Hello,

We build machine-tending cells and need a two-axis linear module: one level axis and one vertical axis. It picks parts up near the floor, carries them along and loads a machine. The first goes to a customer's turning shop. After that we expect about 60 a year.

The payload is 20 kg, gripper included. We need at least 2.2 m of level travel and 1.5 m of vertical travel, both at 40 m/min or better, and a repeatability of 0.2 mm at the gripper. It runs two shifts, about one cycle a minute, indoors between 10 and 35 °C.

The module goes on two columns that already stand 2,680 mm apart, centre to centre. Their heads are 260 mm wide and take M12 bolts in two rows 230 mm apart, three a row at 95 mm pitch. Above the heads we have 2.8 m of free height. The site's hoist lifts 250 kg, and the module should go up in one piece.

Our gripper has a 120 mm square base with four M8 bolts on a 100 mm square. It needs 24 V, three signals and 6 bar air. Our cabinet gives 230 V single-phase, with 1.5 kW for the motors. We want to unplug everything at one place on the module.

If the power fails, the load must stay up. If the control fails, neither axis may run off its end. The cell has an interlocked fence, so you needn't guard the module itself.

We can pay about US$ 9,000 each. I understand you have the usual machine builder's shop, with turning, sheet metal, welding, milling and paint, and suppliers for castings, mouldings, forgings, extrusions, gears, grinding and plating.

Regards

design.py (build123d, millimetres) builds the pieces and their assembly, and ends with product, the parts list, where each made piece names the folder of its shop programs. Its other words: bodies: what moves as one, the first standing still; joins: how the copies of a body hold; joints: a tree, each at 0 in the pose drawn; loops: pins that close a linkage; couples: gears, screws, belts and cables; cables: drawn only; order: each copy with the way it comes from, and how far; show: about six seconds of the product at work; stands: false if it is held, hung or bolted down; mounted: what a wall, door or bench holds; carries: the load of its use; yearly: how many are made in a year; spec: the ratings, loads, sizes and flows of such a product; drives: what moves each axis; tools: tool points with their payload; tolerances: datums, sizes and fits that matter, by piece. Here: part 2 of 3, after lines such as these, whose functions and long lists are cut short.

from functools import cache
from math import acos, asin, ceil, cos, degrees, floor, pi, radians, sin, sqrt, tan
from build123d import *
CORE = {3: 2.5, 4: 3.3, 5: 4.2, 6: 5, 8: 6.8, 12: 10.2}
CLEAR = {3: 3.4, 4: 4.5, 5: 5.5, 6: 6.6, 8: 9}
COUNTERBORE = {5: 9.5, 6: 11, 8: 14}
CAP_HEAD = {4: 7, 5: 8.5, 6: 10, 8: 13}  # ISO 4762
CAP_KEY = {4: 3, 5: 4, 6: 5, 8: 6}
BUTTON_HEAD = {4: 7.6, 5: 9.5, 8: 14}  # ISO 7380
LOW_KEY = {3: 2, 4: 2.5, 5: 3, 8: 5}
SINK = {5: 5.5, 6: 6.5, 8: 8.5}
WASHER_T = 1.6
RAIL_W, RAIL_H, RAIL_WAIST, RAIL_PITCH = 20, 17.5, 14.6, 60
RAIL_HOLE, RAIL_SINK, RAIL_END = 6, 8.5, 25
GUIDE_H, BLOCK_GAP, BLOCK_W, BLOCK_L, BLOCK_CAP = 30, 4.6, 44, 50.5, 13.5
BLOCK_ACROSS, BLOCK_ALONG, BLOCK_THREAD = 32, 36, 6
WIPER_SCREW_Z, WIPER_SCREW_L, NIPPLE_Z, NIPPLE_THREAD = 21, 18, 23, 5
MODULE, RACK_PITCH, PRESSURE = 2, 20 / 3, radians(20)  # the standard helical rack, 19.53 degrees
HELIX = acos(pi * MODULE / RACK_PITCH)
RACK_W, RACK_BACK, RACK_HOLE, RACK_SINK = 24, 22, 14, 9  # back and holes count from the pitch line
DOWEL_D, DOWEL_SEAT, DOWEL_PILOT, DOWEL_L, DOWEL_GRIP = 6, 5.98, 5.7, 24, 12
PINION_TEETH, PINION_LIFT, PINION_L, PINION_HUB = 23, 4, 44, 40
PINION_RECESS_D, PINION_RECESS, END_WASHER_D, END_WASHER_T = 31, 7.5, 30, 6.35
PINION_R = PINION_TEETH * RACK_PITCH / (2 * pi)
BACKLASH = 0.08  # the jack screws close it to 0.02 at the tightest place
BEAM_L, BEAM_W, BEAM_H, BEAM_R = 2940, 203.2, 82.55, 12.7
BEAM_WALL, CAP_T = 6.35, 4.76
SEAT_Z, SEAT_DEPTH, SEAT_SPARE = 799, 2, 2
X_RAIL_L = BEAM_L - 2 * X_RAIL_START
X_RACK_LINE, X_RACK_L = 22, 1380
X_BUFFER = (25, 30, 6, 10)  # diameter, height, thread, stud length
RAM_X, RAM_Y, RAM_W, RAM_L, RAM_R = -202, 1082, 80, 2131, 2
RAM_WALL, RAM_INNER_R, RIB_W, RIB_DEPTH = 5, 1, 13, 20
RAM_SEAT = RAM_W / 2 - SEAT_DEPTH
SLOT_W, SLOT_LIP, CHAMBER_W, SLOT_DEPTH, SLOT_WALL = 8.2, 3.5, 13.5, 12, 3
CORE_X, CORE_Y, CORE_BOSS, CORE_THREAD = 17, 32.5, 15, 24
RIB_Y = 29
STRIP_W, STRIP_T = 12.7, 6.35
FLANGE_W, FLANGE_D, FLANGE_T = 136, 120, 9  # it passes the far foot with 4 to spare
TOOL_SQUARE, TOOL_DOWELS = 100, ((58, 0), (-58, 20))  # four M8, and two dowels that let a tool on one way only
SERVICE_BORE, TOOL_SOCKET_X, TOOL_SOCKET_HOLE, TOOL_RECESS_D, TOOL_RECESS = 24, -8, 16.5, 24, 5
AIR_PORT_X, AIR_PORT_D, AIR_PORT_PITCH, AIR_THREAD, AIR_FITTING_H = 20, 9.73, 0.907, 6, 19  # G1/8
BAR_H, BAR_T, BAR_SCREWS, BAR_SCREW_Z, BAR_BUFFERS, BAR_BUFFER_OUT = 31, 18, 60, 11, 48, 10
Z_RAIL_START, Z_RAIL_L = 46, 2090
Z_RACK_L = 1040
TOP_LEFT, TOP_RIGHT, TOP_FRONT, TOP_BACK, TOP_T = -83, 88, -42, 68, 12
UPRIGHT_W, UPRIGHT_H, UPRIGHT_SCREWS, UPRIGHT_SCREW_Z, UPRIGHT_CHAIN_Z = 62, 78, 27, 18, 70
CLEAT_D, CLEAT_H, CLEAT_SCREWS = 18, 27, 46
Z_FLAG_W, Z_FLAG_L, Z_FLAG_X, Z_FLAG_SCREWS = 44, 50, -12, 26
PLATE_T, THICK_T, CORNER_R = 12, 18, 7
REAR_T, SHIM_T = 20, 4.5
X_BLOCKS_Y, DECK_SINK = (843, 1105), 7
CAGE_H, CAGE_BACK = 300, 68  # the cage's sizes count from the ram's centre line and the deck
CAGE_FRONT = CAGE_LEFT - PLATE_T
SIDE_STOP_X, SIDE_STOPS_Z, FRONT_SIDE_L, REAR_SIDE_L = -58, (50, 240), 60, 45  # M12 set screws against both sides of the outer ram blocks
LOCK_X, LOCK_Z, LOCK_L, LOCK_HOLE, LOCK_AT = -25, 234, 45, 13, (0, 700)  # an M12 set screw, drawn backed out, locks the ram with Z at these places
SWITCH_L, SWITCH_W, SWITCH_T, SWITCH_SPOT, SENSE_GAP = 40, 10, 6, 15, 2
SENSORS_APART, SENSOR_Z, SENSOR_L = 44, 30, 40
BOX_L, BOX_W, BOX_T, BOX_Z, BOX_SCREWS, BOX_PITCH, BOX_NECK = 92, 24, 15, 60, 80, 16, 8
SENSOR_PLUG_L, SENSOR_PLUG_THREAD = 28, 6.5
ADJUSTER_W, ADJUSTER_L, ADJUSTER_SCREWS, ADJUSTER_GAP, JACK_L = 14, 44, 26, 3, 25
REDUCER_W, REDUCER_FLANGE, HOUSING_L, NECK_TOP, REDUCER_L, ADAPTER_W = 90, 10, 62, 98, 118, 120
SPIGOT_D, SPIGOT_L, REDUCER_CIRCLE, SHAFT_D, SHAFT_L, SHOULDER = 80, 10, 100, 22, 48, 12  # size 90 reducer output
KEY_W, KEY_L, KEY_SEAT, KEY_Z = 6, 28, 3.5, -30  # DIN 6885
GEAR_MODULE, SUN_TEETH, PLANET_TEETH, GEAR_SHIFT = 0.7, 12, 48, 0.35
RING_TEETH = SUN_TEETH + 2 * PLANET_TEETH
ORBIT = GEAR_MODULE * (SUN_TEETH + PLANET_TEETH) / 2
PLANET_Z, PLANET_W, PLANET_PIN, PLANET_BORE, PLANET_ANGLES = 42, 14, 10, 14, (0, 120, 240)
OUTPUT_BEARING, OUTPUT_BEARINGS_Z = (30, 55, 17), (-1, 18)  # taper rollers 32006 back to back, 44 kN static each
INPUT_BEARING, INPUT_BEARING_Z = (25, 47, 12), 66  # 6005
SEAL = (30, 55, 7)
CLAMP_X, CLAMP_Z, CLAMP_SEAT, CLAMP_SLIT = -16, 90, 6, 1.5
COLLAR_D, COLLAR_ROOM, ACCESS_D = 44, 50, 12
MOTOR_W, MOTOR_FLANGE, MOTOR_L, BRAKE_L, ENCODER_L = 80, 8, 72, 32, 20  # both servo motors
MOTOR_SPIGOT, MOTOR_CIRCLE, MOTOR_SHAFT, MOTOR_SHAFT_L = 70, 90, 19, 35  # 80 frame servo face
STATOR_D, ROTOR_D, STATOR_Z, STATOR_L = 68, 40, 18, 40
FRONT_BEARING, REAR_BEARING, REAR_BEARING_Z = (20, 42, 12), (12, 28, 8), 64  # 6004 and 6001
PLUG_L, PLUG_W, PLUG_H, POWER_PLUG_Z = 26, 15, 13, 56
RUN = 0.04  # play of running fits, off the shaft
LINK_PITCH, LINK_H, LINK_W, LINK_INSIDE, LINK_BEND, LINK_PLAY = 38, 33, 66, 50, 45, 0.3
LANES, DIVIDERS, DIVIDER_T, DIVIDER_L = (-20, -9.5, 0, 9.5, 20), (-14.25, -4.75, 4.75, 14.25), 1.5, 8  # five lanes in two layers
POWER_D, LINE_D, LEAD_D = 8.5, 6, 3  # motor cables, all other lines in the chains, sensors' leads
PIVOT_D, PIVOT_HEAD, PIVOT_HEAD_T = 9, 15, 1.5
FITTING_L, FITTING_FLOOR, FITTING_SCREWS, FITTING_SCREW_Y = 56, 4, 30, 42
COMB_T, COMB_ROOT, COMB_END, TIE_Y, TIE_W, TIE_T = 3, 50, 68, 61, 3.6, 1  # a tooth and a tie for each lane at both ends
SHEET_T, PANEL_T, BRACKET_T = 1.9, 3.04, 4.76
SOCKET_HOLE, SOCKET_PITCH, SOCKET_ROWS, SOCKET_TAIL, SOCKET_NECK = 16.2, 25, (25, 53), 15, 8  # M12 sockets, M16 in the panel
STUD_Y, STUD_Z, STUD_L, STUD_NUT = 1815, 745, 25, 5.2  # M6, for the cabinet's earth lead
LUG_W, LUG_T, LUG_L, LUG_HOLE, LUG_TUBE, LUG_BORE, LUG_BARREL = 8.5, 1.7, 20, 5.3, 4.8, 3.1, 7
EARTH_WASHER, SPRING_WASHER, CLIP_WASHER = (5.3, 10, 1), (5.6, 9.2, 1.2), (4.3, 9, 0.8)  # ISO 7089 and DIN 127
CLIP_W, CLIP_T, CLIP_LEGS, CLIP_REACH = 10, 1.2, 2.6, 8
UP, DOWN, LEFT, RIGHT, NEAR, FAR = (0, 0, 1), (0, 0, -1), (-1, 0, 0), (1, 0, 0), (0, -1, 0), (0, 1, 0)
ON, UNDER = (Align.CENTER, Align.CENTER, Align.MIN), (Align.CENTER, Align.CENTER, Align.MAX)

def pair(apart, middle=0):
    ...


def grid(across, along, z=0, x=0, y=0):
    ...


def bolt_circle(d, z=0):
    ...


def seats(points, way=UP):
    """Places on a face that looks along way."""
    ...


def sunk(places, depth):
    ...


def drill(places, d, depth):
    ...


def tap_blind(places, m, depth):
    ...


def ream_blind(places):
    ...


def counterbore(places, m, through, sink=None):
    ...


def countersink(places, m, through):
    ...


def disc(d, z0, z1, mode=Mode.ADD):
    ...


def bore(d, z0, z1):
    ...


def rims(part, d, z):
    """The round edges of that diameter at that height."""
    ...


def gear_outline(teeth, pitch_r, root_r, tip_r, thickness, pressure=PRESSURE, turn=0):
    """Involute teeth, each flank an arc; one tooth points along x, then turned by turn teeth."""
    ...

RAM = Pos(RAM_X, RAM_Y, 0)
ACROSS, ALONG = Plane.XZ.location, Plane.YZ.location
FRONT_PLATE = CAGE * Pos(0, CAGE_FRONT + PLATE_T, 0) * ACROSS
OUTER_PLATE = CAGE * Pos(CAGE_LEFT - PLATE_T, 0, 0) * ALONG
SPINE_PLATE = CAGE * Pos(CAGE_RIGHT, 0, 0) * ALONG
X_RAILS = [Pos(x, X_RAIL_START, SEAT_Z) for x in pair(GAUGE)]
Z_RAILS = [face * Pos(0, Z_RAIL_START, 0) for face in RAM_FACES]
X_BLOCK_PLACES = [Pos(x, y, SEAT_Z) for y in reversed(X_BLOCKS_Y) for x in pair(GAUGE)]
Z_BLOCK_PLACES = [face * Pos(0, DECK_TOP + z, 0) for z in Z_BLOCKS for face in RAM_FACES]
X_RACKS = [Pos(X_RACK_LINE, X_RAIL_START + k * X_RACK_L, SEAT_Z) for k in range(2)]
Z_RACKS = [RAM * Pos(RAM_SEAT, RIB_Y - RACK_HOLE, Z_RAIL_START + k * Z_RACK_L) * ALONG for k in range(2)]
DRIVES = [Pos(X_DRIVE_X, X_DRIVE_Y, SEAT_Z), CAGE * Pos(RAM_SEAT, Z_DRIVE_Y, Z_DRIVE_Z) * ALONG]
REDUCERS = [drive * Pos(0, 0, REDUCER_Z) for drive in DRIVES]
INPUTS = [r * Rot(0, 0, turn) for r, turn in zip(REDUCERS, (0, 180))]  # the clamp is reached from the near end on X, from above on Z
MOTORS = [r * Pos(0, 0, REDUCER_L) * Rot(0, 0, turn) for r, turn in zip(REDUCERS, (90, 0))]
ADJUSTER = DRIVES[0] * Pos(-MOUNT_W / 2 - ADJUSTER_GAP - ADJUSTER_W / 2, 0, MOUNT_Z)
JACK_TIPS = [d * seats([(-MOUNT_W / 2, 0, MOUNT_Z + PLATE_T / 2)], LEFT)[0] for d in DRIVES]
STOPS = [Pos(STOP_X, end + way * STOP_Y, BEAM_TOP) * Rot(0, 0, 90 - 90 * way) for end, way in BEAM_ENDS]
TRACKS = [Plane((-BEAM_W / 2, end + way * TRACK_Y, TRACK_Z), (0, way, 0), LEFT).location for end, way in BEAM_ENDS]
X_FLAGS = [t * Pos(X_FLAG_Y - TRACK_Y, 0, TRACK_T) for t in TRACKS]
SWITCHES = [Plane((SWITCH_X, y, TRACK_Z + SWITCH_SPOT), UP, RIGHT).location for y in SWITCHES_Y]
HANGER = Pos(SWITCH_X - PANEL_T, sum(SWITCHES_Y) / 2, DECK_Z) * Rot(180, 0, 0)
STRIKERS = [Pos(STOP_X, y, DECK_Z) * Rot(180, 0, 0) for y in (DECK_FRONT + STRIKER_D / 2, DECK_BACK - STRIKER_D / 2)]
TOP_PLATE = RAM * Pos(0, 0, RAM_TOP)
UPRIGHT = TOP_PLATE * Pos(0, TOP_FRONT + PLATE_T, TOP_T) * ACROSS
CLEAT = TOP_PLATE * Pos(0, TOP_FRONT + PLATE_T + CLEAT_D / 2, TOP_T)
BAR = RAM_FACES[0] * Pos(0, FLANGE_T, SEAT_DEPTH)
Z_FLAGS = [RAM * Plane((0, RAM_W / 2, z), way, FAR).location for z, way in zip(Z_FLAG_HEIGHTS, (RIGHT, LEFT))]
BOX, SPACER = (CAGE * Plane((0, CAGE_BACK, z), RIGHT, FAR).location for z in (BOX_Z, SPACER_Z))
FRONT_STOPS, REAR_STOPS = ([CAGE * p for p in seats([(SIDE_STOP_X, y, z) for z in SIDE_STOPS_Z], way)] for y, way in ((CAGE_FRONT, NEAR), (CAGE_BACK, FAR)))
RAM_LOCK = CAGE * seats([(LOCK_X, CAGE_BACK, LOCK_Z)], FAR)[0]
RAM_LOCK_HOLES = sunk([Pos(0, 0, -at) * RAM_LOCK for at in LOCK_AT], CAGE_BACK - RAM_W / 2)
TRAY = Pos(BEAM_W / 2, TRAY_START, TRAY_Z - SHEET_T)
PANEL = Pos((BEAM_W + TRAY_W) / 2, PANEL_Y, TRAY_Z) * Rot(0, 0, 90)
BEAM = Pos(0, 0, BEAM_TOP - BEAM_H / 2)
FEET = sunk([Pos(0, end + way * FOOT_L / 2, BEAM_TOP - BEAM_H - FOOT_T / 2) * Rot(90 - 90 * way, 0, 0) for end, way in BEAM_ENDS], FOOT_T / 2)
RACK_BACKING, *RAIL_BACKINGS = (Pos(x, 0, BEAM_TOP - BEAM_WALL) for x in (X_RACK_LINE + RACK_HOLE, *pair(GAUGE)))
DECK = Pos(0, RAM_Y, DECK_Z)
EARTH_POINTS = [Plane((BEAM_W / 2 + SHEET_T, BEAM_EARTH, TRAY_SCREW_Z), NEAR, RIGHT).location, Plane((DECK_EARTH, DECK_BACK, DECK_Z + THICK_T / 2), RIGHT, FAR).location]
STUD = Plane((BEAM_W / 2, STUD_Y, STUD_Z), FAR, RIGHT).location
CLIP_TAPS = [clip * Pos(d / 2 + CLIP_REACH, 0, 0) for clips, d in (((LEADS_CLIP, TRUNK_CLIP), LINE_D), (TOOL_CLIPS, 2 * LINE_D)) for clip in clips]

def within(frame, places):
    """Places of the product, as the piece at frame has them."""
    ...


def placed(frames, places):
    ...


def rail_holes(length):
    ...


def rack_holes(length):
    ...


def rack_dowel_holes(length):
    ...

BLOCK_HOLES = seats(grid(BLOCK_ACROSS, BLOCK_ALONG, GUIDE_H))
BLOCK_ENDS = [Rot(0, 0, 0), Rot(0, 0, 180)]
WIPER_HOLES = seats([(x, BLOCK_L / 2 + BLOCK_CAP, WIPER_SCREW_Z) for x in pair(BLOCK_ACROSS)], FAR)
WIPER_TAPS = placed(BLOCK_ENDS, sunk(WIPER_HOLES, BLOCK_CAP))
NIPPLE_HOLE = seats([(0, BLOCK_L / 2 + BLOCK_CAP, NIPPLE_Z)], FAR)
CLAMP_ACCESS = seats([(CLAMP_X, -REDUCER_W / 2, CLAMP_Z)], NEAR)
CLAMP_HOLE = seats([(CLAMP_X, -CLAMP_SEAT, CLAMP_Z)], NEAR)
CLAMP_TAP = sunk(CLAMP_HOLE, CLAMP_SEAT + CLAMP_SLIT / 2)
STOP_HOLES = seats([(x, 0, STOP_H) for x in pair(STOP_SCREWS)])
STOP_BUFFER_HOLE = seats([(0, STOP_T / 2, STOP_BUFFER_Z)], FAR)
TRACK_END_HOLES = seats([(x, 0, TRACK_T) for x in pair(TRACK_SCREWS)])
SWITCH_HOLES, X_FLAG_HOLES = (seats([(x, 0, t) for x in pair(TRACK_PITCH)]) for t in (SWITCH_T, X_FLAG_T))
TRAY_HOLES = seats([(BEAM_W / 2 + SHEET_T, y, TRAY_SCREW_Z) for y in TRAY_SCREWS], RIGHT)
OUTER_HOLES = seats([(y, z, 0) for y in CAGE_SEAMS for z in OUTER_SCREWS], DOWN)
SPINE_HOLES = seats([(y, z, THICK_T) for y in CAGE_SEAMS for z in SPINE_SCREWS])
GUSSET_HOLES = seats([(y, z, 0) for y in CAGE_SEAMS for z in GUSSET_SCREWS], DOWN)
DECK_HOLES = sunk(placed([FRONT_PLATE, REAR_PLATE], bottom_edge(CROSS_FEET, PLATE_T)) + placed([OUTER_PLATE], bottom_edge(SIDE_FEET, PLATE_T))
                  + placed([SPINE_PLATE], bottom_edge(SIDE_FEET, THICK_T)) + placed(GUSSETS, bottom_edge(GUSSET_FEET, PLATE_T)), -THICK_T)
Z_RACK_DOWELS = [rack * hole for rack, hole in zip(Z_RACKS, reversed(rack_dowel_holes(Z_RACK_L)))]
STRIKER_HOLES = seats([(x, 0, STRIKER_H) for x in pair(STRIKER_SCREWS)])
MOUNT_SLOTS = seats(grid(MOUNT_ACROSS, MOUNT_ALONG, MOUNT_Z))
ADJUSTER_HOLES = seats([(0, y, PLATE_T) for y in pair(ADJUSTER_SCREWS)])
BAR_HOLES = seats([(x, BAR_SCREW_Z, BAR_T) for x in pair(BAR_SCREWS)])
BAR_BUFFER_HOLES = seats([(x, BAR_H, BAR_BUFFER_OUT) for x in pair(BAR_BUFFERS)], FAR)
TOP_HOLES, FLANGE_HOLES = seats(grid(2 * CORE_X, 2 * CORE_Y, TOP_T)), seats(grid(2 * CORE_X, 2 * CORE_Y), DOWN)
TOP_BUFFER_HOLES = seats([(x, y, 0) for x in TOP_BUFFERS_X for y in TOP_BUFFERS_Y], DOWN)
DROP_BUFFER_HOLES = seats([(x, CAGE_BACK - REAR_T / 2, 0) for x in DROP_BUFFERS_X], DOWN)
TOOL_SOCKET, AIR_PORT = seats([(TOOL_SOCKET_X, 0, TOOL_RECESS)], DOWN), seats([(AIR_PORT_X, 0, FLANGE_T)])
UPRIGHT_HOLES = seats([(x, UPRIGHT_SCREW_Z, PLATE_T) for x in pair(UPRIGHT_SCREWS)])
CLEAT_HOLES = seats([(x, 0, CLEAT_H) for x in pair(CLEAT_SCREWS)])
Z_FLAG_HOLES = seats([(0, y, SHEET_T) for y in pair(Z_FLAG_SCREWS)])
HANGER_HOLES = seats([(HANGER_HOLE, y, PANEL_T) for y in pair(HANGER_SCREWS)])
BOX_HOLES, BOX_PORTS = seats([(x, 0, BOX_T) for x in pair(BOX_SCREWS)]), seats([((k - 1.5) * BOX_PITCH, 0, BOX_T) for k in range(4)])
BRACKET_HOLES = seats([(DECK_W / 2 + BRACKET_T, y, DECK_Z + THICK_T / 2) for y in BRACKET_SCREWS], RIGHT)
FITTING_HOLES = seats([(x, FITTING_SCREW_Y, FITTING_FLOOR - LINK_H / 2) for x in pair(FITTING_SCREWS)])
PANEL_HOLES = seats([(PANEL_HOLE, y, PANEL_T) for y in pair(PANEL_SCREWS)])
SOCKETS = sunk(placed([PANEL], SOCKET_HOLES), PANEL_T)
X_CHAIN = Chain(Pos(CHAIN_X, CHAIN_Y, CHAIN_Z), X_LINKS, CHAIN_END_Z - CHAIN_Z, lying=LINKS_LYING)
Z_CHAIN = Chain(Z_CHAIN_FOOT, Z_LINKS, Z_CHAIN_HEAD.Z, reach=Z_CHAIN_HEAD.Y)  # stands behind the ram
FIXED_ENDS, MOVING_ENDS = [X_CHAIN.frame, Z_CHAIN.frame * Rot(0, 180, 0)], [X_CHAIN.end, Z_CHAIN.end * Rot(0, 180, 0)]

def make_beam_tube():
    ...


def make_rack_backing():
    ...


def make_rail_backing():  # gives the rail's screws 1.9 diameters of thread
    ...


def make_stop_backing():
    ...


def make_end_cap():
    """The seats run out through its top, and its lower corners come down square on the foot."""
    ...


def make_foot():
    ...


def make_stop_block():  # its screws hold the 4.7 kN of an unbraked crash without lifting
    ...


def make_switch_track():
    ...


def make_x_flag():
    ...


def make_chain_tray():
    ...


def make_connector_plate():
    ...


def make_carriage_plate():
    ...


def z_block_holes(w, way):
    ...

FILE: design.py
# ================================================================ ram
def ram_section():
    """A hollow extrusion with a T-slot for the flags, one under each rail's seat, and a solid rib under the rack's."""
    rear, outer, front = slots = [Rot(0, 0, turn) * Pos(face, 0) for turn, face in ((90, RAM_W / 2), (180, RAM_SEAT), (270, RAM_SEAT))]
    inward = (Align.MAX, Align.CENTER)
    with BuildSketch() as hollow:
        Rectangle(RAM_W - 2 * RAM_WALL, RAM_W - 2 * RAM_WALL)
        with Locations(outer):
            Rectangle(SLOT_DEPTH + SLOT_WALL, CHAMBER_W + 2 * SLOT_WALL, align=inward, mode=Mode.SUBTRACT)
        with Locations(rear, front):
            Rectangle(CORE_BOSS, 2 * CORE_X + CORE_BOSS + 1, align=inward, mode=Mode.SUBTRACT)
        with Locations((RAM_W / 2, RIB_Y)):
            Rectangle(RIB_DEPTH, RIB_W, align=inward, mode=Mode.SUBTRACT)
        fillet(hollow.vertices(), RAM_INNER_R)
    with BuildSketch() as section:
        RectangleRounded(RAM_W, RAM_W, RAM_R)
        add(hollow.sketch, mode=Mode.SUBTRACT)
        with Locations(*slots):
            Rectangle(2 * SLOT_DEPTH, SLOT_W, mode=Mode.SUBTRACT)
            with Locations((-SLOT_LIP, 0)):
                Rectangle(SLOT_DEPTH - SLOT_LIP, CHAMBER_W, align=inward, mode=Mode.SUBTRACT)
        with GridLocations(2 * CORE_X, 2 * CORE_Y, 2, 2):
            Circle(CORE[8] / 2, mode=Mode.SUBTRACT)
    return section.sketch


def ram_seats():
    """For the front, outer and rack face: its turn, and the seat from and to across it. Each rail and the rack's back lie against a shoulder."""
    rail, line = (-RAIL_W / 2, RAIL_W / 2 + SEAT_SPARE), RIB_Y - RACK_HOLE
    return [(0, *rail), (-90, *rail), (90, line - MODULE - SEAT_SPARE, line + RACK_BACK)]


def make_ram_profile():
    frame = RAM * Pos(0, 0, FLANGE_T)
    with BuildPart() as ram:
        extrude(ram_section(), amount=RAM_L)
        for turn, x0, x1 in ram_seats():
            with Locations(Rot(0, 0, turn) * Pos(x0, -RAM_W / 2, 0)):
                Box(x1 - x0, SEAT_DEPTH, RAM_L, align=Align.MIN, mode=Mode.SUBTRACT)
        tap_blind(within(frame, sunk(placed(Z_RACKS, rack_holes(Z_RACK_L)), RACK_W)), 6, 12)
        ream_blind(within(frame, sunk(Z_RACK_DOWELS, RACK_W)))  # drilled and reamed through the set rack
        drill(FLANGE_HOLES + within(frame, sunk(placed([TOP_PLATE], TOP_HOLES), TOP_T)), 8, CORE_THREAD)
        drill(within(frame, sunk(placed([BAR], BAR_HOLES), BAR_T)), 5, RAM_WALL)
        drill(within(frame, RAM_LOCK_HOLES), LOCK_HOLE, CORE_BOSS)
    return ram.part


def make_rail_strip():
    with BuildPart() as strip:
        Box(STRIP_W, Z_RAIL_L, STRIP_T, align=(Align.CENTER, Align.MIN, Align.MAX))
        drill(sunk(rail_holes(Z_RAIL_L), RAIL_H), 5, STRIP_T)
    return strip.part


def make_top_plate():
    with BuildPart() as plate:
        with BuildSketch():
            with Locations((TOP_LEFT, TOP_FRONT)):
                RectangleRounded(TOP_RIGHT - TOP_LEFT, TOP_BACK - TOP_FRONT, 2, align=Align.MIN)
            Circle(SERVICE_BORE / 2, mode=Mode.SUBTRACT)
        extrude(amount=TOP_T)
        countersink(TOP_HOLES, 8, TOP_T)
        drill(TOP_BUFFER_HOLES, 4, TOP_T)
        drill(DROP_BUFFER_HOLES, 6, TOP_T)
        drill(within(TOP_PLATE, sunk(placed([CLEAT], CLEAT_HOLES), CLEAT_H)), 6, TOP_T)
    return plate.part


def make_upright():  # carries the moving end of the Z chain
    with BuildPart() as upright:
        with BuildSketch() as outline:
            Rectangle(UPRIGHT_W, UPRIGHT_H, align=(Align.CENTER, Align.MIN))
            fillet(outline.vertices().group_by(Axis.Y)[-1], 3)
        extrude(amount=PLATE_T)
        counterbore(UPRIGHT_HOLES, 5, PLATE_T)
        drill(seats([(x, UPRIGHT_CHAIN_Z, 0) for x in pair(FITTING_SCREWS)], DOWN), 5, PLATE_T)
    return upright.part


def make_upright_cleat():
    with BuildPart() as cleat:
        with BuildSketch():
            RectangleRounded(UPRIGHT_W, CLEAT_D, 2)
        extrude(amount=CLEAT_H)
        counterbore(CLEAT_HOLES, 6, CLEAT_H)
        drill(within(CLEAT, sunk(placed([UPRIGHT], UPRIGHT_HOLES), PLATE_T)), 5, CLEAT_D)
    return cleat.part


def make_tool_flange():
    with BuildPart() as flange:
        with BuildSketch():
            RectangleRounded(FLANGE_W, FLANGE_D, 3)
        extrude(amount=FLANGE_T)
        countersink(FLANGE_HOLES, 8, FLANGE_T)
        drill(seats(grid(TOOL_SQUARE, TOOL_SQUARE), DOWN), 8, FLANGE_T)
        drill(seats([(x, y, 0) for x, y in TOOL_DOWELS], DOWN), DOWEL_D, FLANGE_T)  # H7
        drill(TOOL_SOCKET, TOOL_SOCKET_HOLE, FLANGE_T)
        drill(sunk(TOOL_SOCKET, -TOOL_RECESS), TOOL_RECESS_D, TOOL_RECESS)
        drill(AIR_PORT, AIR_PORT_D, FLANGE_T)  # the tool seals round it with an O-ring
    return flange.part


def make_buffer_bar():
    with BuildPart() as bar:
        with BuildSketch():
            RectangleRounded(RAM_W, BAR_H, 1, align=(Align.CENTER, Align.MIN))
        extrude(amount=BAR_T)
        counterbore(BAR_HOLES, 5, BAR_T)
        tap_blind(BAR_BUFFER_HOLES, 4, 10)
    return bar.part


def make_z_flag():
    with BuildPart() as flag:
        with BuildSketch():
            with Locations((Z_FLAG_X, 0)):
                RectangleRounded(Z_FLAG_W, Z_FLAG_L, 3)
        extrude(amount=SHEET_T)
        drill(Z_FLAG_HOLES, CLEAR[5], SHEET_T)
    return flag.part


# ================================================================ bought: guides, racks, pinions
def rail_section(play=0):
    w, n, h = RAIL_W / 2 + play, RAIL_WAIST / 2 + play, RAIL_H
    with BuildSketch(Plane.XZ) as section:
        Polygon((0, -play), (w, -play), (w, h * 0.45), (n, h * 0.58), (n, h * 0.68), (w, h * 0.8), (w, h * 0.95 + play),
                (w - h * 0.05, h + play), (0, h + play), align=None)
        mirror(about=Plane.YZ)
    return section.sketch


def make_rail(length):
    with BuildPart() as rail:
        extrude(rail_section(), amount=length, dir=FAR)
        drill(rail_holes(length), RAIL_HOLE, RAIL_H)
        drill(rail_holes(length), COUNTERBORE[5], RAIL_SINK)
    return rail.part


def make_guide_block():
    with BuildPart() as block:
        with Locations((0, 0, GUIDE_H)):
            Box(BLOCK_W, BLOCK_L, GUIDE_H - BLOCK_GAP, align=UNDER)
        chamfer(block.edges().filter_by(Axis.Y).group_by(Axis.Z)[-1], 0.6)
        extrude(rail_section(0.05), amount=BLOCK_L, both=True, mode=Mode.SUBTRACT)
        drill(BLOCK_HOLES, 5, BLOCK_THREAD)
        drill(WIPER_TAPS, 3, BLOCK_THREAD)
        drill(seats([(x, BLOCK_L / 2, z) for x in pair(BLOCK_ACROSS) for z in (9, 16)], FAR), 4.2, BLOCK_L)  # the four ball returns
    return block.part


def make_block_end_cap():
    with BuildPart() as cap:
        with Locations((0, BLOCK_L / 2, BLOCK_GAP)):
            Box(BLOCK_W - 1, BLOCK_CAP - 3, GUIDE_H - BLOCK_GAP - 1, align=(Align.CENTER, Align.MIN, Align.MIN))
            Box(BLOCK_W - 3, BLOCK_CAP, GUIDE_H - BLOCK_GAP - 2, align=(Align.CENTER, Align.MIN, Align.MIN))  # the wiper
        extrude(rail_section(0.05), amount=BLOCK_L, both=True, mode=Mode.SUBTRACT)
        countersink(WIPER_HOLES, 3, BLOCK_CAP)
        drill(NIPPLE_HOLE, 6, NIPPLE_THREAD + 2)
    return cap.part


def make_grease_nipple():
    with BuildPart() as nipple:
        with BuildSketch():
            RegularPolygon(3.5, 6, major_radius=False)
        extrude(amount=3)
        disc(6, -NIPPLE_THREAD, 0)
        disc(4, 3, 5)
        disc(6.5, 5, 8)
        chamfer(rims(nipple, 6.5, 8), 1.5)
    return nipple.part


def make_rack(length):
    """The pitch line lies along y and the teeth point to -x; at half height a gap is centred on each end."""
    lean, skew = tan(PRESSURE) / cos(HELIX), RACK_W * tan(HELIX)
    root, gap = 1.25 * MODULE, RACK_PITCH / 4
    teeth = [(x, k * RACK_PITCH - skew / 2 + side * (gap - x * lean))
             for k in range(-2, round(length / RACK_PITCH) + 3) for side, x in ((-1, -MODULE), (-1, root), (1, root), (1, -MODULE))]
    with BuildPart() as rack:
        with BuildSketch():
            Polygon((RACK_BACK, teeth[0][1]), (RACK_BACK, teeth[-1][1]), *reversed(teeth), align=None)
        extrude(amount=RACK_W / cos(HELIX), dir=(0, sin(HELIX), cos(HELIX)))
        with Locations((0, length / 2, 0)):
            Box(3 * RACK_W, length, 3 * RACK_W, mode=Mode.INTERSECT)
        counterbore(rack_holes(length), 6, RACK_W, RACK_SINK)
        drill(rack_dowel_holes(length), DOWEL_D, RACK_W)  # sold as pilots in the soft back, and reamed H7 in place; the one that Z leaves unused is drawn alike
    return rack.part


def make_pinion():
    twist = degrees(tan(HELIX) / PINION_R)  # for each mm of height
    outline = gear_outline(PINION_TEETH, PINION_R, PINION_R - 1.25 * MODULE, PINION_R + MODULE, RACK_PITCH / 2 - BACKLASH,
                           acos(1 / sqrt(1 + (tan(PRESSURE) / cos(HELIX)) ** 2)), (PINION_LIFT - RACK_W / 2) * tan(HELIX) / RACK_PITCH)
    with BuildPart() as pinion:
        add(Solid.extrude_linear_with_rotation(outline, (0, 0, 0), (0, 0, RACK_W), twist * RACK_W))
        disc(PINION_HUB, RACK_W, PINION_L)
        bore(SHAFT_D, 0, PINION_L)
        chamfer(rims(pinion, SHAFT_D, PINION_L), 0.5)
        bore(PINION_RECESS_D, 0, PINION_RECESS)
        Box(SHAFT_D / 2 + 2.8, KEY_W, PINION_L, align=(Align.MIN, Align.CENTER, Align.MIN), mode=Mode.SUBTRACT)
    return pinion.part


def make_key():
    with BuildPart() as key:
        with BuildSketch():
            SlotOverall(KEY_L, KEY_W)
        extrude(amount=KEY_W)
        chamfer(key.edges().filter_by(Plane.XY), 0.3)
    return key.part


# ================================================================ bought: planetary reducer
def scalloped(width, circle, relief, z):
    """A square body with its corners relieved for the heads of four screws."""
    with BuildSketch(Plane.XY.offset(z)) as body:
        RectangleRounded(width, width, 5)
        with PolarLocations(circle / 2 + relief, 4, start_angle=45):
            SlotCenterToCenter(2 * relief, relief, mode=Mode.SUBTRACT)
        Circle(circle / 2 + relief / 3, mode=Mode.INTERSECT)
    return body.sketch


def reducer_gear(teeth, shift, play, turn, below=1.25, above=1):
    r = GEAR_MODULE * teeth / 2
    thickness = GEAR_MODULE * (pi / 2 + 2 * shift * tan(PRESSURE)) - play
    return gear_outline(teeth, r, r + GEAR_MODULE * (shift - below), r + GEAR_MODULE * (shift + above), thickness, turn=turn)


def make_reducer_housing():
    ring = reducer_gear(RING_TEETH, -GEAR_SHIFT, -RUN, 0.5, below=0.9, above=1.25)
    with BuildPart() as housing:
        with BuildSketch():
            RectangleRounded(REDUCER_W, REDUCER_W, 5)
        extrude(amount=REDUCER_FLANGE)
        extrude(scalloped(REDUCER_W, REDUCER_CIRCLE, 14, REDUCER_FLANGE), amount=HOUSING_L - REDUCER_FLANGE)
        disc(SPIGOT_D - RUN, -SPIGOT_L, 0)
        chamfer(rims(housing, SPIGOT_D - RUN, -SPIGOT_L), 1)
        drill(seats(bolt_circle(REDUCER_CIRCLE, REDUCER_FLANGE)), CLEAR[6], REDUCER_FLANGE)
        bore(OUTPUT_BEARING[1] - 7, -SPIGOT_L, HOUSING_L)  # the shoulder between the bearings
        bore(SEAL[1], -SPIGOT_L, OUTPUT_BEARINGS_Z[0] + OUTPUT_BEARING[2])
        bore(OUTPUT_BEARING[1], OUTPUT_BEARINGS_Z[1], HOUSING_L)
        extrude(Pos(0, 0, HOUSING_L) * ring, amount=HOUSING_L - OUTPUT_BEARINGS_Z[1] - OUTPUT_BEARING[2], dir=DOWN, mode=Mode.SUBTRACT)
    return housing.part


def make_reducer_adapter():
    with BuildPart() as adapter:
        extrude(scalloped(REDUCER_W, REDUCER_CIRCLE, 14, HOUSING_L), amount=NECK_TOP - HOUSING_L)
        with BuildSketch(Plane.XY.offset(NECK_TOP)) as flange:
            Rectangle(ADAPTER_W, ADAPTER_W)
            chamfer(flange.vertices(), 3)
        extrude(amount=REDUCER_L - NECK_TOP)
        bore(40, HOUSING_L, REDUCER_L)
        bore(INPUT_BEARING[1], INPUT_BEARING_Z, INPUT_BEARING_Z + INPUT_BEARING[2])
        bore(COLLAR_ROOM, INPUT_BEARING_Z + INPUT_BEARING[2] + 3, REDUCER_L)
        bore(MOTOR_SPIGOT, REDUCER_L - 5, REDUCER_L)
        chamfer(rims(adapter, MOTOR_SPIGOT, REDUCER_L), 0.5)
        drill(seats(bolt_circle(MOTOR_CIRCLE, REDUCER_L)), 5, 14)
        drill(CLAMP_ACCESS, ACCESS_D, REDUCER_W / 2)
    return adapter.part


def make_access_plug():
    with BuildPart() as plug:
        disc(ACCESS_D, -5, 0)
        disc(ACCESS_D + 2, 0, 1)
    return plug.part


def make_planet_carrier():
    top = PLANET_Z + PLANET_W
    with BuildPart() as carrier:
        disc(SHAFT_D - RUN / 2, -SHAFT_L, -SHOULDER)
        chamfer(rims(carrier, SHAFT_D - RUN / 2, -SHAFT_L), 1)
        disc(OUTPUT_BEARING[0] - RUN, -SHOULDER, PLANET_Z - 6)
        disc(36, OUTPUT_BEARINGS_Z[0] - 1.6, OUTPUT_BEARINGS_Z[0] - 0.1)  # the ring that sets the bearings' preload
        disc(36, OUTPUT_BEARINGS_Z[1] + OUTPUT_BEARING[2] + 0.1, PLANET_Z - 6)
        disc(66, PLANET_Z - 6, PLANET_Z - 0.2)
        disc(66, top + 0.2, top + 5)
        bore(14, top, top + 5)
        with PolarLocations(ORBIT, len(PLANET_ANGLES)):
            disc(PLANET_PIN - RUN, PLANET_Z - 1, top + 1)
        with PolarLocations(27, len(PLANET_ANGLES), start_angle=60):
            disc(10, PLANET_Z - 1, top + 1)  # the posts between the planets
        with BuildSketch(Plane.YZ.offset(SHAFT_D / 2 - KEY_SEAT)):
            with Locations((0, KEY_Z)):
                SlotOverall(KEY_L, KEY_W, rotation=90)
        extrude(amount=KEY_W, mode=Mode.SUBTRACT)
        bore(8, -SHAFT_L, 19 - SHAFT_L)
    return carrier.part


def make_planet():
    with BuildPart() as planet:
        extrude(reducer_gear(PLANET_TEETH, -GEAR_SHIFT, RUN, 0.5), amount=PLANET_W, dir=UP)
        bore(PLANET_BORE, 0, PLANET_W)
    return planet.part


def make_sun_shaft():
    """Half of its collar is slit free from the hub; one M6 at 14 N m closes it to pass 30 N m, four times the motor's peak."""
    collar = REDUCER_L - MOTOR_SHAFT_L
    top, seat_top = PLANET_Z + PLANET_W + 7, INPUT_BEARING_Z + INPUT_BEARING[2] + 0.1
    with BuildPart() as sun:
        extrude(Pos(0, 0, PLANET_Z + 0.5) * reducer_gear(SUN_TEETH, GEAR_SHIFT, RUN, 0, above=0.9), amount=top - PLANET_Z - 0.5, dir=UP)
        disc(INPUT_BEARING[0] - RUN, top, seat_top)
        disc(30, INPUT_BEARING_Z - 1.3, INPUT_BEARING_Z - 0.1)  # the retaining ring
        disc(30, seat_top, collar)
        disc(COLLAR_D, collar, NECK_TOP)
        bore(MOTOR_SHAFT, collar - CLAMP_SLIT, NECK_TOP)
        chamfer(rims(sun, MOTOR_SHAFT, NECK_TOP), 0.5)
        with Locations((0, 0, collar)):
            Box(COLLAR_D / 2, CLAMP_SLIT, NECK_TOP - collar, align=(Align.MAX, Align.CENTER, Align.MIN), mode=Mode.SUBTRACT)
            Box(COLLAR_D, COLLAR_D / 2, CLAMP_SLIT, align=(Align.CENTER, Align.MAX, Align.MAX), mode=Mode.SUBTRACT)
        drill(sunk(CLAMP_HOLE, -COLLAR_D / 2), COUNTERBORE[6], COLLAR_D / 2)
        drill(CLAMP_HOLE, CLEAR[6], CLAMP_SEAT)
        drill(CLAMP_TAP, 6, COLLAR_D / 2)
    return sun.part


def make_ring(inside, outside, width):
    with BuildPart() as ring:
        disc(outside, 0, width)
        bore(inside, 0, width)
    return ring.part


def make_lip_seal():
    """Its rim is a press fit in the housing, and its lip is drawn into the shaft."""
    shaft, rim, width = SEAL[0] / 2, SEAL[1] / 2 + 0.1, SEAL[2]
    with BuildPart() as seal:
        with BuildSketch(Plane.XZ):
            Polygon((shaft + 1, 0), (rim, 0), (rim, width), (rim - 1.5, width), (rim - 1.5, 1.5), (shaft + 2, 1.5),
                    (shaft + 2, width - 1), (shaft + 0.6, width - 1), (shaft - 0.7, width - 2), align=None)
        revolve(axis=Axis.Z)
    return seal.part


def make_bearing(inside, outside, width):  # rings and balls as one
    wall = (outside - inside) * 0.3
    with BuildPart() as bearing:
        add(make_ring(inside, outside, width))
        with Locations((0, 0, 0), (0, 0, width - 0.6)):
            add(make_ring(inside + wall, outside - wall, 0.6), mode=Mode.SUBTRACT)  # the shields lie below the rings
    return bearing.part


def make_taper_bearing(inside, outside, width):  # cup, cone and rollers as one, the cup's back on z = 0
    r, wall = inside / 2, (outside - inside) / 2
    with BuildPart() as bearing:
        with BuildSketch(Plane.XZ):
            Polygon((r, 0), (r + 0.25 * wall, 0), (r + 0.25 * wall, 2), (r + 0.6 * wall, 2), (r + 0.6 * wall, 0), (r + wall, 0), (r + wall, 0.76 * width),
                    (r + 0.9 * wall, 0.76 * width), (r + 0.5 * wall, 0.85 * width), (r + 0.5 * wall, width), (r, width), align=None)
        revolve(axis=Axis.Z)
    return bearing.part


# ================================================================ bought: servo motors
def make_motor_case():
    with BuildPart() as case:
        with BuildSketch():
            RectangleRounded(MOTOR_W, MOTOR_W, 5)
        extrude(amount=MOTOR_FLANGE)
        extrude(scalloped(MOTOR_W, MOTOR_CIRCLE, 12, MOTOR_FLANGE), amount=MOTOR_L - MOTOR_FLANGE)
        disc(MOTOR_SPIGOT - RUN, -3, 0)
        drill(seats(bolt_circle(MOTOR_CIRCLE, MOTOR_FLANGE)), CLEAR[5], MOTOR_FLANGE)
        bore(24, -3, MOTOR_L)
        bore(FRONT_BEARING[1], 0, STATOR_Z)
        bore(STATOR_D, STATOR_Z - 4, STATOR_Z + STATOR_L + 4)
        bore(REAR_BEARING[1], STATOR_Z, MOTOR_L)
    return case.part


def make_stator():
    with BuildPart() as stator:
        with BuildSketch():
            Circle(STATOR_D / 2)
            Circle(ROTOR_D / 2 + 0.5, mode=Mode.SUBTRACT)
            with PolarLocations(26, 12):
                SlotOverall(9, 5, mode=Mode.SUBTRACT)
        extrude(amount=STATOR_L)
        with Locations((0, 0, -3), (0, 0, STATOR_L)):
            add(make_ring(ROTOR_D + 5, STATOR_D - 6, 3))  # the winding's heads
    return stator.part


def make_rotor(length):
    with BuildPart() as rotor:
        disc(MOTOR_SHAFT - RUN / 4, -MOTOR_SHAFT_L, -3)
        chamfer(rims(rotor, MOTOR_SHAFT - RUN / 4, -MOTOR_SHAFT_L), 1)
        disc(FRONT_BEARING[0] - RUN, -3, STATOR_Z)
        disc(25, FRONT_BEARING[2] + 0.1, STATOR_Z)
        disc(ROTOR_D, STATOR_Z, STATOR_Z + STATOR_L)
        disc(16, STATOR_Z + STATOR_L, REAR_BEARING_Z - 0.1)
        disc(REAR_BEARING[0] - RUN, STATOR_Z + STATOR_L, length + 7)
        disc(36, length + 7, length + 8)  # the encoder's code disc
        if length > MOTOR_L:
            disc(56, MOTOR_L + 5.1, MOTOR_L + 8.9)  # the brake's friction disc
    return rotor.part


def make_brake():
    with BuildPart() as brake:
        extrude(scalloped(MOTOR_W, MOTOR_CIRCLE, 12, 0), amount=BRAKE_L)
        bore(20, 0, BRAKE_L)
        bore(60, 5, 9)  # between end plate and armature
        with Locations((0, 0, 13)):
            add(make_ring(36, 56, 14), mode=Mode.SUBTRACT)  # the coil's room
        drill(seats([(x, 0, 20) for x in pair(58)]), 6, 12)  # the springs' pockets
    return brake.part


def make_encoder_cover():
    with BuildPart() as cover:
        extrude(scalloped(MOTOR_W, MOTOR_CIRCLE, 12, 0), amount=ENCODER_L)
        bore(60, 0, 11.6)
        bore(54, 0, ENCODER_L - 2.5)
    return cover.part


def make_encoder_board():
    with BuildPart() as board:
        disc(59, 10, 11.6)
        with Locations((14, 0, 8.6), (0, 0, 11.6)):
            Box(8, 8, 1.4, align=ON)  # read head and interface chip
    return board.part


def make_motor_plug():
    with BuildPart() as plug:
        Box(PLUG_H, PLUG_L, PLUG_W, align=(Align.MIN, Align.CENTER, Align.CENTER))
        fillet(plug.edges().filter_by(Axis.Y).group_by(Axis.X)[-1], 2)
        with Locations(*seats([(PLUG_H / 2, -PLUG_L / 2, 0)], NEAR)):
            Cylinder(5, 6, align=ON)
    return plug.part


# ================================================================ bought: cable chain
CHEEK_T = ((LINK_W - LINK_INSIDE) / 2 - LINK_PLAY) / 2


def cheek(pivot, reach, x):
    """A side plate round a pivot, running on to y = reach."""
    with BuildSketch(Plane.YZ.offset(x)) as plate:
        with Locations(((pivot + reach) / 2, 0)):
            Rectangle(abs(reach - pivot), LINK_H)
        with Locations((pivot, 0)):
            Circle(LINK_H / 2)
            Circle(PIVOT_D / 2 + (0.1 if x == LINK_INSIDE / 2 else 0), mode=Mode.SUBTRACT)
        if abs(reach - pivot) < LINK_PITCH:
            with Locations((LINK_PITCH - pivot, 0)):
                Circle(LINK_H / 2 + LINK_PLAY, mode=Mode.SUBTRACT)
    return plate.sketch


def pivot_seats():
    return seats([(LINK_W / 2, 0, 0)], RIGHT) + seats([(-LINK_W / 2, 0, 0)], LEFT)

def make_chain_link():
    horn = 10
    with BuildPart() as link:
        extrude(cheek(0, LINK_PITCH - horn, LINK_W / 2), amount=CHEEK_T, dir=LEFT)
        extrude(cheek(LINK_PITCH, horn, LINK_INSIDE / 2), amount=CHEEK_T, dir=RIGHT)
        with Locations((LINK_INSIDE / 2 + CHEEK_T + LINK_PLAY / 2, LINK_PITCH / 2, 0)):
            Box(LINK_PLAY, 4, LINK_H)
        mirror(about=Plane.YZ)
        with Locations(*[(0, LINK_PITCH / 2, z) for z in pair(LINK_H - 3.5)]):
            Box(LINK_INSIDE, LINK_PITCH - 2 * horn, 3.5)  # the cross bars
        with Locations(*[(x, LINK_PITCH / 2, 0) for x in DIVIDERS]):
            Box(DIVIDER_T, DIVIDER_L, LINK_H)
        with Locations((0, LINK_PITCH / 2, 0)):
            Box(LINK_INSIDE, DIVIDER_L, COMB_T)  # the shelf between the layers
        drill(pivot_seats(), PIVOT_HEAD, PIVOT_HEAD_T)
    return link.part


def chain_end(x, way):
    with BuildPart() as fitting:
        extrude(cheek(0, FITTING_L, x), amount=CHEEK_T, dir=way)
        chamfer(fitting.edges().filter_by(Axis.X).group_by(Axis.Y)[-1].sort_by(Axis.Z)[-1], 14)
        mirror(about=Plane.YZ)
        with Locations((0, FITTING_L, -LINK_H / 2)):
            Box(2 * x, FITTING_L - LINK_PITCH / 2, FITTING_FLOOR, align=(Align.CENTER, Align.MAX, Align.MIN))
        with Locations((0, COMB_ROOT, 0)):
            Box(2 * x, FITTING_L - COMB_ROOT, COMB_T, align=(Align.CENTER, Align.MIN, Align.CENTER))
        with Locations(*[(lane, COMB_END, 0) for lane in LANES]):
            Box(LINE_D, COMB_END - FITTING_L, COMB_T, align=(Align.CENTER, Align.MAX, Align.CENTER))
            Box(LINE_D + 2, 2, COMB_T, align=(Align.CENTER, Align.MAX, Align.CENTER))  # keeps the tie on the tooth
        countersink(FITTING_HOLES, 5, FITTING_FLOOR)
        drill(pivot_seats(), PIVOT_HEAD, PIVOT_HEAD_T)
    return fitting.part


def make_chain_fixed_end():
    return chain_end(LINK_INSIDE / 2, RIGHT)


def make_chain_moving_end():
    return chain_end(LINK_W / 2, LEFT)


def make_chain_pin():
    with BuildPart() as pin:
        disc(PIVOT_HEAD, -PIVOT_HEAD_T, 0)
        disc(PIVOT_D, (LINK_INSIDE - LINK_W) / 2, 0)
    return pin.part


def tie_outline(outer, by):
    """Round a comb's tooth, the line under it, and a cable of diameter outer on it, if there is one."""
    half = LINE_D / 2 + by
    with BuildSketch(Plane.XZ) as outline:
        Rectangle(2 * half, COMB_T + 2 * by)
        for d, side in ((LINE_D, -1), (outer, 1)):
            if d:
                middle, r = side * (COMB_T + d) / 2, d / 2 + by
                Polygon(*[(-half, side * COMB_T / 2), (half, side * COMB_T / 2), (r, middle), (-r, middle)][::side], align=None)
                with Locations((0, middle)):
                    Circle(r)
    return outline.sketch


def make_cable_tie(outer):
    with BuildPart() as tie:
        extrude(tie_outline(outer, TIE_T), amount=TIE_W / 2, both=True)
        with Locations((0, 0, -COMB_T / 2 - LINE_D)):
            Box(5, TIE_W + 2, 4, align=UNDER)  # its head
        extrude(tie_outline(outer, 0), amount=TIE_W, both=True, mode=Mode.SUBTRACT)
    return tie.part


# ================================================================ bought: switches, sockets, buffers, fasteners
def make_x_limit_switch():
    with BuildPart() as switch:
        Box(SWITCH_L, SWITCH_W, SWITCH_T, align=ON)
        countersink(SWITCH_HOLES, 3, SWITCH_T)
    return switch.part


def make_z_limit_sensor():
    with BuildPart() as sensor:
        disc(8, 0, SENSOR_L - 6)
        disc(6, SENSOR_L - 6, SENSOR_L)
    return sensor.part


def make_sensor_box():
    with BuildPart() as box:
        with BuildSketch():
            RectangleRounded(BOX_L, BOX_W, 4)
        extrude(amount=BOX_T)
        with Locations(*seats([(BOX_L / 2, 0, BOX_T / 2)], RIGHT)):
            disc(10, 0, BOX_NECK)  # its cable is moulded in
        drill(BOX_HOLES, CLEAR[4], BOX_T)
        drill(BOX_PORTS, 8, SENSOR_PLUG_THREAD + 1)
    return box.part


def make_sensor_plug():  # its three pins and key are left off
    with BuildPart() as plug:
        disc(8, -SENSOR_PLUG_THREAD, 0)
        disc(10, 0, 7)
        disc(9, 7, SENSOR_PLUG_L - 8)
        disc(6, SENSOR_PLUG_L - 8, SENSOR_PLUG_L)
    return plug.part


# M12 codings to IEC 61076-2: contacts on a circle, their diameter, whether there is a middle one, and where the keys stand.
# No two on the plate are alike, so a plug fits its own socket only. The keys' shapes are only indicated
CODINGS = {"S": (4, 1.5, False, (90,)), "K": (5, 1.5, False, (90, 210)), "T": (4, 1.5, False, (0, 90)), "A": (7, 0.8, True, (45,)),
           "X": (8, 0.6, False, (45, 135)), "Y": (8, 0.8, False, (0, 135)), "B": (4, 1, True, (90, 180, 270))}


def bulkhead():
    """What lies behind a panel, and the M16 neck that comes through it."""
    disc(20, -4, 0)
    disc(14, -SOCKET_TAIL, -4)
    disc(16, 0, SOCKET_NECK)


def make_socket(coding):
    """It has the pins, so that the cabinet's live plug shows none; fitted from behind, it comes out with its lead."""
    pins, d, middle, keys = CODINGS[coding]
    with BuildPart() as socket:
        bulkhead()
        disc(12, SOCKET_NECK, SOCKET_NECK + 10)
        bore(10, SOCKET_NECK, SOCKET_NECK + 10)
        with PolarLocations(2.8, pins, start_angle=45):
            disc(d, SOCKET_NECK, SOCKET_NECK + 7)
        if middle:
            disc(d, SOCKET_NECK, SOCKET_NECK + 7)
        with Locations(*[Rot(0, 0, key) * Pos(4.8, 0, SOCKET_NECK) for key in keys]):
            Box(1, 1, 10, align=ON)
    return socket.part


def make_air_union():
    with BuildPart() as union:
        bulkhead()
        disc(12, SOCKET_NECK, SOCKET_NECK + 10)
        bore(LINE_D, -SOCKET_TAIL, SOCKET_NECK + 10)
    return union.part


def make_air_fitting():
    with BuildPart() as fitting:
        disc(AIR_PORT_D, -AIR_THREAD, 0)
        extrude(hexagon(13, 0), amount=5)
        disc(11.8, 5, 16.5)
        disc(8, 16.5, 17.8)
        disc(11.8, 17.8, AIR_FITTING_H)  # the release collar
        bore(4.5, -AIR_THREAD, 2)
        bore(LINE_D, 2, AIR_FITTING_H)
    return fitting.part


def make_flange_socket():
    pins, d, _, keys = CODINGS["B"]
    with BuildPart() as socket:
        disc(20, 0, 4)
        disc(16, -SOCKET_TAIL, 0)
        bore(12, -5, 4)
        disc(8.4, -5, 3.5)
        with Locations(*[Rot(0, 0, key) * Pos(4.2, 0, -5) for key in keys]):
            Box(1, 1, 9, align=ON, mode=Mode.SUBTRACT)
        with PolarLocations(2.8, pins, start_angle=45):
            bore(d, -4, 4)
        bore(d, -4, 4)
    return socket.part


def make_earth_lug():
    end = LUG_L - LUG_W / 2
    with BuildPart() as lug:
        with BuildSketch():
            Circle(LUG_W / 2)
            with Locations((LUG_W / 4, 0)):
                Rectangle(LUG_W / 2 + 0.2, LUG_W)
            Circle(LUG_HOLE / 2, mode=Mode.SUBTRACT)
        extrude(amount=LUG_T)
        with BuildSketch(Plane.YZ.offset(LUG_W / 2)):
            with Locations((0, LUG_T / 2)):
                RectangleRounded(LUG_W, LUG_T, 0.2 * LUG_T)
        with BuildSketch(Plane.YZ.offset(end - LUG_BARREL)):
            with Locations((0, LUG_TUBE / 2)):
                RectangleRounded(LUG_TUBE, LUG_TUBE, LUG_TUBE / 2 - 0.02)
        loft()
        with Locations(*seats([(end, 0, LUG_TUBE / 2)], RIGHT)):
            disc(LUG_TUBE, -LUG_BARREL, 0)
            bore(LUG_BORE, -LUG_BARREL, 0)
    return lug.part


def make_spring_washer():
    with BuildPart() as washer:
        add(make_ring(*SPRING_WASHER))
        with Locations(Pos(SPRING_WASHER[1] / 2, 0, SPRING_WASHER[2] / 2) * Rot(30, 0, 0)):
            Box(5, 0.3, 5, mode=Mode.SUBTRACT)
    return washer.part


def make_clip(d):
    loop, bend, hole = (d + CLIP_T) / 2, 1 + CLIP_T / 2, d / 2 + CLIP_REACH  # to the middle of the band
    centre, upper, end = d / 2 + CLIP_T, CLIP_LEGS - CLIP_T / 2, hole + CLIP_W / 2
    fall = degrees(asin((centre - upper - bend) / (loop + bend)))
    knee = (loop + bend) * cos(radians(fall))
    with BuildPart() as clip:
        with BuildLine(Plane.XZ) as path:
            Line((end, CLIP_T / 2), (0, CLIP_T / 2))
            CenterArc((0, centre), loop, -90, -270 - fall)
            CenterArc((knee, upper + bend), bend, 180 - fall, 90 + fall)
            Line((knee, upper), (end, upper))
        with BuildSketch(Plane((end, 0, CLIP_T / 2), FAR, LEFT)):
            Rectangle(CLIP_W, CLIP_T)
        sweep(path=path.line)
        drill(seats([(hole, 0, CLIP_LEGS)]), 4.4, CLIP_LEGS)
        fillet(clip.edges().filter_by(Axis.Z).group_by(Axis.X)[-1], 0.4 * CLIP_W)
    return clip.part


def make_buffer(d, height, m, stud):
    with BuildPart() as buffer:
        disc(d, 0, height)
        fillet(rims(buffer, d, height), d / 6)
        disc(m, -stud, 0)
    return buffer.part


def hexagon(across_flats, z):
    with BuildSketch(Plane.XY.offset(z)) as outline:
        RegularPolygon(across_flats / 2, 6, major_radius=False)
    return outline.sketch


@cache
def make_screw(standard, m, length):
    with BuildPart() as screw:
        disc(m, -length, 0)
        if standard == "ISO4762":
            top, key = m, CAP_KEY[m]
            disc(CAP_HEAD[m], 0, top)
        elif standard == "ISO7380":
            top, key = 0.55 * m, LOW_KEY[m]
            disc(BUTTON_HEAD[m], 0, top)
            chamfer(rims(screw, BUTTON_HEAD[m], top), 0.45 * m)
        elif standard == "ISO10642":
            top, key = 0, LOW_KEY[m]
            Cone(m / 2, 1.12 * m, 0.62 * m, align=UNDER)
        else:
            top, key = 0, m / 2
        extrude(hexagon(key, top), amount=-0.45 * m, mode=Mode.SUBTRACT)
    return screw.part


def make_nut(m, across_flats, height):
    with BuildPart() as nut:
        extrude(hexagon(across_flats, 0), amount=height)
        bore(m, 0, height)
    return nut.part


def make_slot_nut():
    with BuildPart() as nut:
        Box(STRIP_W, 20, STRIP_T, align=UNDER)
        bore(5, -STRIP_T, 0)
    return nut.part


def make_dowel():
    with BuildPart() as dowel:
        disc(DOWEL_D, 0, DOWEL_L)
        chamfer(dowel.edges().filter_by(GeomType.CIRCLE), 0.6)
    return dowel.part


# Each kind of screw: its standard, thread, length, and the faces that its heads bear on.
# All that ride on the carriage, the ram and the pinions, the earth screw and the ram's lock screw excepted, are set with medium threadlocker.
SCREWS = {
    "X rail screw": ("ISO4762", 5, 25, sunk(placed(X_RAILS, rail_holes(X_RAIL_L)), RAIL_SINK)),
    "Z rail screw": ("ISO4762", 5, 20, sunk(placed(Z_RAILS, rail_holes(Z_RAIL_L)), RAIL_SINK)),
    "X rack screw": ("ISO4762", 6, 30, sunk(placed(X_RACKS, rack_holes(X_RACK_L)), RACK_SINK)),
    "Z rack screw": ("ISO4762", 6, 25, sunk(placed(Z_RACKS, rack_holes(Z_RACK_L)), RACK_SINK)),
    "Stop screw": ("ISO4762", 8, 50, sunk(placed(STOPS, STOP_HOLES), SINK[8])),
    "Track screw": ("ISO7380", 4, 12, placed(TRACKS, TRACK_END_HOLES)),
    "Switch screw": ("ISO10642", 3, 10, placed(SWITCHES, SWITCH_HOLES)),
    "X flag screw": ("ISO10642", 3, 10, placed(X_FLAGS, X_FLAG_HOLES)),
    "Tray screw": ("ISO7380", 5, 10, TRAY_HOLES),
    "Panel screw": ("ISO4762", 5, 12, placed([PANEL], PANEL_HOLES)),
    "Anchor screw": ("ISO10642", 5, 12, placed([FIXED_ENDS[0], MOVING_ENDS[1]], FITTING_HOLES)),
    "Chain screw": ("ISO10642", 5, 16, placed(MOVING_ENDS[:1], FITTING_HOLES)),
    "Spacer screw": ("ISO10642", 5, 25, placed(FIXED_ENDS[1:], FITTING_HOLES)),
    "Earth stud": ("ISO4026", 6, STUD_L, sunk([STUD], BEAM_WALL - STUD_L)),
    "Earth screw": ("ISO4762", 5, 12, sunk(EARTH_POINTS, -LUG_T - EARTH_WASHER[2] - SPRING_WASHER[2])),
    "Clip screw": ("ISO7380", 4, 10, sunk(CLIP_TAPS, -CLIP_LEGS - CLIP_WASHER[2])),
    "X block screw": ("ISO4762", 5, 16, sunk(placed(X_BLOCK_PLACES, BLOCK_HOLES), DECK_SINK - THICK_T)),
    "Z block screw": ("ISO4762", 5, 16, sunk(placed([FRONT_PLATE], z_block_holes(PLATE_T, UP)) + placed([OUTER_PLATE], z_block_holes(0, DOWN)), SINK[5])),
    "Outer plate screw": ("ISO4762", 5, 20, sunk(placed([OUTER_PLATE], OUTER_HOLES), SINK[5])),
    "Front side screw": ("ISO4026", 12, FRONT_SIDE_L, sunk(FRONT_STOPS, -CAGE_FRONT - BLOCK_W / 2 - FRONT_SIDE_L)),
    "Rear side screw": ("ISO4026", 12, REAR_SIDE_L, sunk(REAR_STOPS, CAGE_BACK - BLOCK_W / 2 - REAR_SIDE_L)),
    "Ram lock screw": ("ISO4026", 12, LOCK_L, sunk([RAM_LOCK], REAR_T - LOCK_L)),
    "Drive plate screw": ("ISO4762", 5, 25, sunk(placed([SPINE_PLATE], SPINE_HOLES), SINK[5])),
    "Gusset screw": ("ISO4762", 5, 25, sunk(placed([SPINE_PLATE], GUSSET_HOLES), SINK[5])),
    "Deck screw": ("ISO4762", 6, 25, sunk(DECK_HOLES, SINK[6])),
    "Striker screw": ("ISO4762", 8, 20, sunk(placed(STRIKERS, STRIKER_HOLES), SINK[8])),
    "Hanger screw": ("ISO4762", 4, 10, placed([HANGER], HANGER_HOLES)),
    "Box screw": ("ISO4762", 4, 25, placed([BOX], BOX_HOLES)),
    "Bracket screw": ("ISO4762", 5, 16, BRACKET_HOLES),
    "Adjuster screw": ("ISO4762", 5, 16, sunk(placed([ADJUSTER], ADJUSTER_HOLES), SINK[5])),
    "Jack screw": ("ISO4026", 5, JACK_L, sunk(JACK_TIPS, -JACK_L)),
    "Mount screw": ("ISO4762", 6, 25, sunk(placed(DRIVES, MOUNT_SLOTS), -PLATE_T - WASHER_T)),
    "Reducer screw": ("ISO4762", 6, 20, placed(REDUCERS, seats(bolt_circle(REDUCER_CIRCLE, REDUCER_FLANGE)))),
    "Clamp screw": ("ISO4762", 6, 20, placed(INPUTS, CLAMP_HOLE)),
    "Motor screw": ("ISO4762", 5, 20, placed(MOTORS, seats(bolt_circle(MOTOR_CIRCLE, MOTOR_FLANGE)))),
    "Pinion screw": ("ISO10642", 8, 20, placed(DRIVES, seats([(0, 0, PINION_LIFT + PINION_RECESS - END_WASHER_T)], DOWN))),
    "Top plate screw": ("ISO10642", 8, 30, placed([TOP_PLATE], TOP_HOLES)),
    "Flange screw": ("ISO10642", 8, 30, placed([RAM], FLANGE_HOLES)),
    "Cleat screw": ("ISO4762", 6, 30, sunk(placed([CLEAT], CLEAT_HOLES), SINK[6])),
    "Upright screw": ("ISO4762", 5, 20, sunk(placed([UPRIGHT], UPRIGHT_HOLES), SINK[5])),
    "Bar screw": ("ISO4762", 5, 20, sunk(placed([BAR], BAR_HOLES), SINK[5])),
    "Z flag screw": ("ISO7380", 5, 12, placed(Z_FLAGS, Z_FLAG_HOLES)),
}


def screws(name):
    standard, m, length, places = SCREWS[name]
    return [p * make_screw(standard, m, length) for p in places]


def copies(piece, places):
    return [p * piece for p in places]


if __name__ == "__main__":
    blocks, links = X_BLOCK_PLACES + Z_BLOCK_PLACES, X_CHAIN.places + Z_CHAIN.places
    greased = X_BLOCK_PLACES[:2] + placed(X_BLOCK_PLACES[2:], BLOCK_ENDS[1:]) + Z_BLOCK_PLACES  # the nipples look outward on X and upward on Z
    nut_m5, dowel = make_nut(5, 8, 4.7), make_dowel()
    assembly = Compound(children=[
        BEAM * make_beam_tube(),  # Beam tube-1
        RACK_BACKING * make_rack_backing(),  # Rack backing-1
        *copies(make_rail_backing(), RAIL_BACKINGS),  # Rail backing
        *copies(make_stop_backing(), sunk(STOPS, BEAM_WALL)),  # Stop backing
        *copies(make_end_cap(), [Pos(0, y, 0) * BEAM * ACROSS for y in (CAP_T, BEAM_L)]),  # End cap
        *copies(make_foot(), FEET),  # Foot
        *copies(make_rail(X_RAIL_L), X_RAILS),  # X rail
        *screws("X rail screw"),  # X rail screw
        *copies(make_rack(X_RACK_L), X_RACKS),  # X rack
        *screws("X rack screw"),  # X rack screw
        *copies(dowel, sunk(placed(X_RACKS, rack_dowel_holes(X_RACK_L)), RACK_W + BEAM_WALL) + sunk(Z_RACK_DOWELS, RACK_W + DOWEL_GRIP)),  # Rack dowel
        *copies(make_stop_block(), STOPS),  # Stop block
        *screws("Stop screw"),  # Stop screw
        *copies(make_buffer(*X_BUFFER), placed(STOPS, STOP_BUFFER_HOLE)),  # X buffer
        *copies(make_switch_track(), TRACKS),  # Switch track
        *screws("Track screw"),  # Track screw
        *copies(make_x_flag(), X_FLAGS),  # X flag
        *screws("X flag screw"),  # X flag screw
        TRAY * make_chain_tray(),  # Chain tray-1
        *screws("Tray screw"),  # Tray screw
        PANEL * make_connector_plate(),  # Connector plate-1
        *screws("Panel screw"),  # Panel screw
        *copies(nut_m5, [p * Rot(180, 0, 0) for p in sunk(SCREWS["Panel screw"][3], PANEL_T + SHEET_T)]),  # Panel nut
        SOCKETS[0] * make_socket("S"),  # Power socket-1
        SOCKETS[1] * make_socket("X"),  # X encoder socket-1
        SOCKETS[2] * make_air_union(),  # Air union-1
        SOCKETS[3] * make_socket("K"),  # Z power socket-1
        SOCKETS[4] * make_socket("A"),  # Signal socket-1
        SOCKETS[5] * make_socket("B"),  # Tool socket-1
        SOCKETS[6] * make_socket("Y"),  # Z encoder socket-1
        SOCKETS[7] * make_socket("T"),  # Brake socket-1
        *copies(make_nut(16, 19, 3), sunk(SOCKETS, -PANEL_T) + sunk(placed([RAM], TOOL_SOCKET), FLANGE_T - TOOL_RECESS + 3)),  # Socket nut
        *screws("Earth stud"),  # Earth stud
        *copies(make_nut(6, 10, STUD_NUT), [STUD, STUD * Pos(0, 0, STUD_NUT + 2 * WASHER_T)]),  # Stud nut
        *copies(make_ring(6.4, 12, WASHER_T), [STUD * Pos(0, 0, STUD_NUT + k * WASHER_T) for k in range(2)]),  # Stud washer
        *copies(make_guide_block(), blocks),  # Guide block
        *copies(make_block_end_cap(), placed(blocks, BLOCK_ENDS)),  # Block end cap
        *copies(make_screw("ISO10642", 3, WIPER_SCREW_L), placed(blocks, placed(BLOCK_ENDS, WIPER_HOLES))),  # Wiper screw
        *copies(make_grease_nipple(), placed(greased, NIPPLE_HOLE)),  # Grease nipple
        DECK * make_carriage_plate(),  # Carriage plate-1
        *screws("X block screw"),  # X block screw
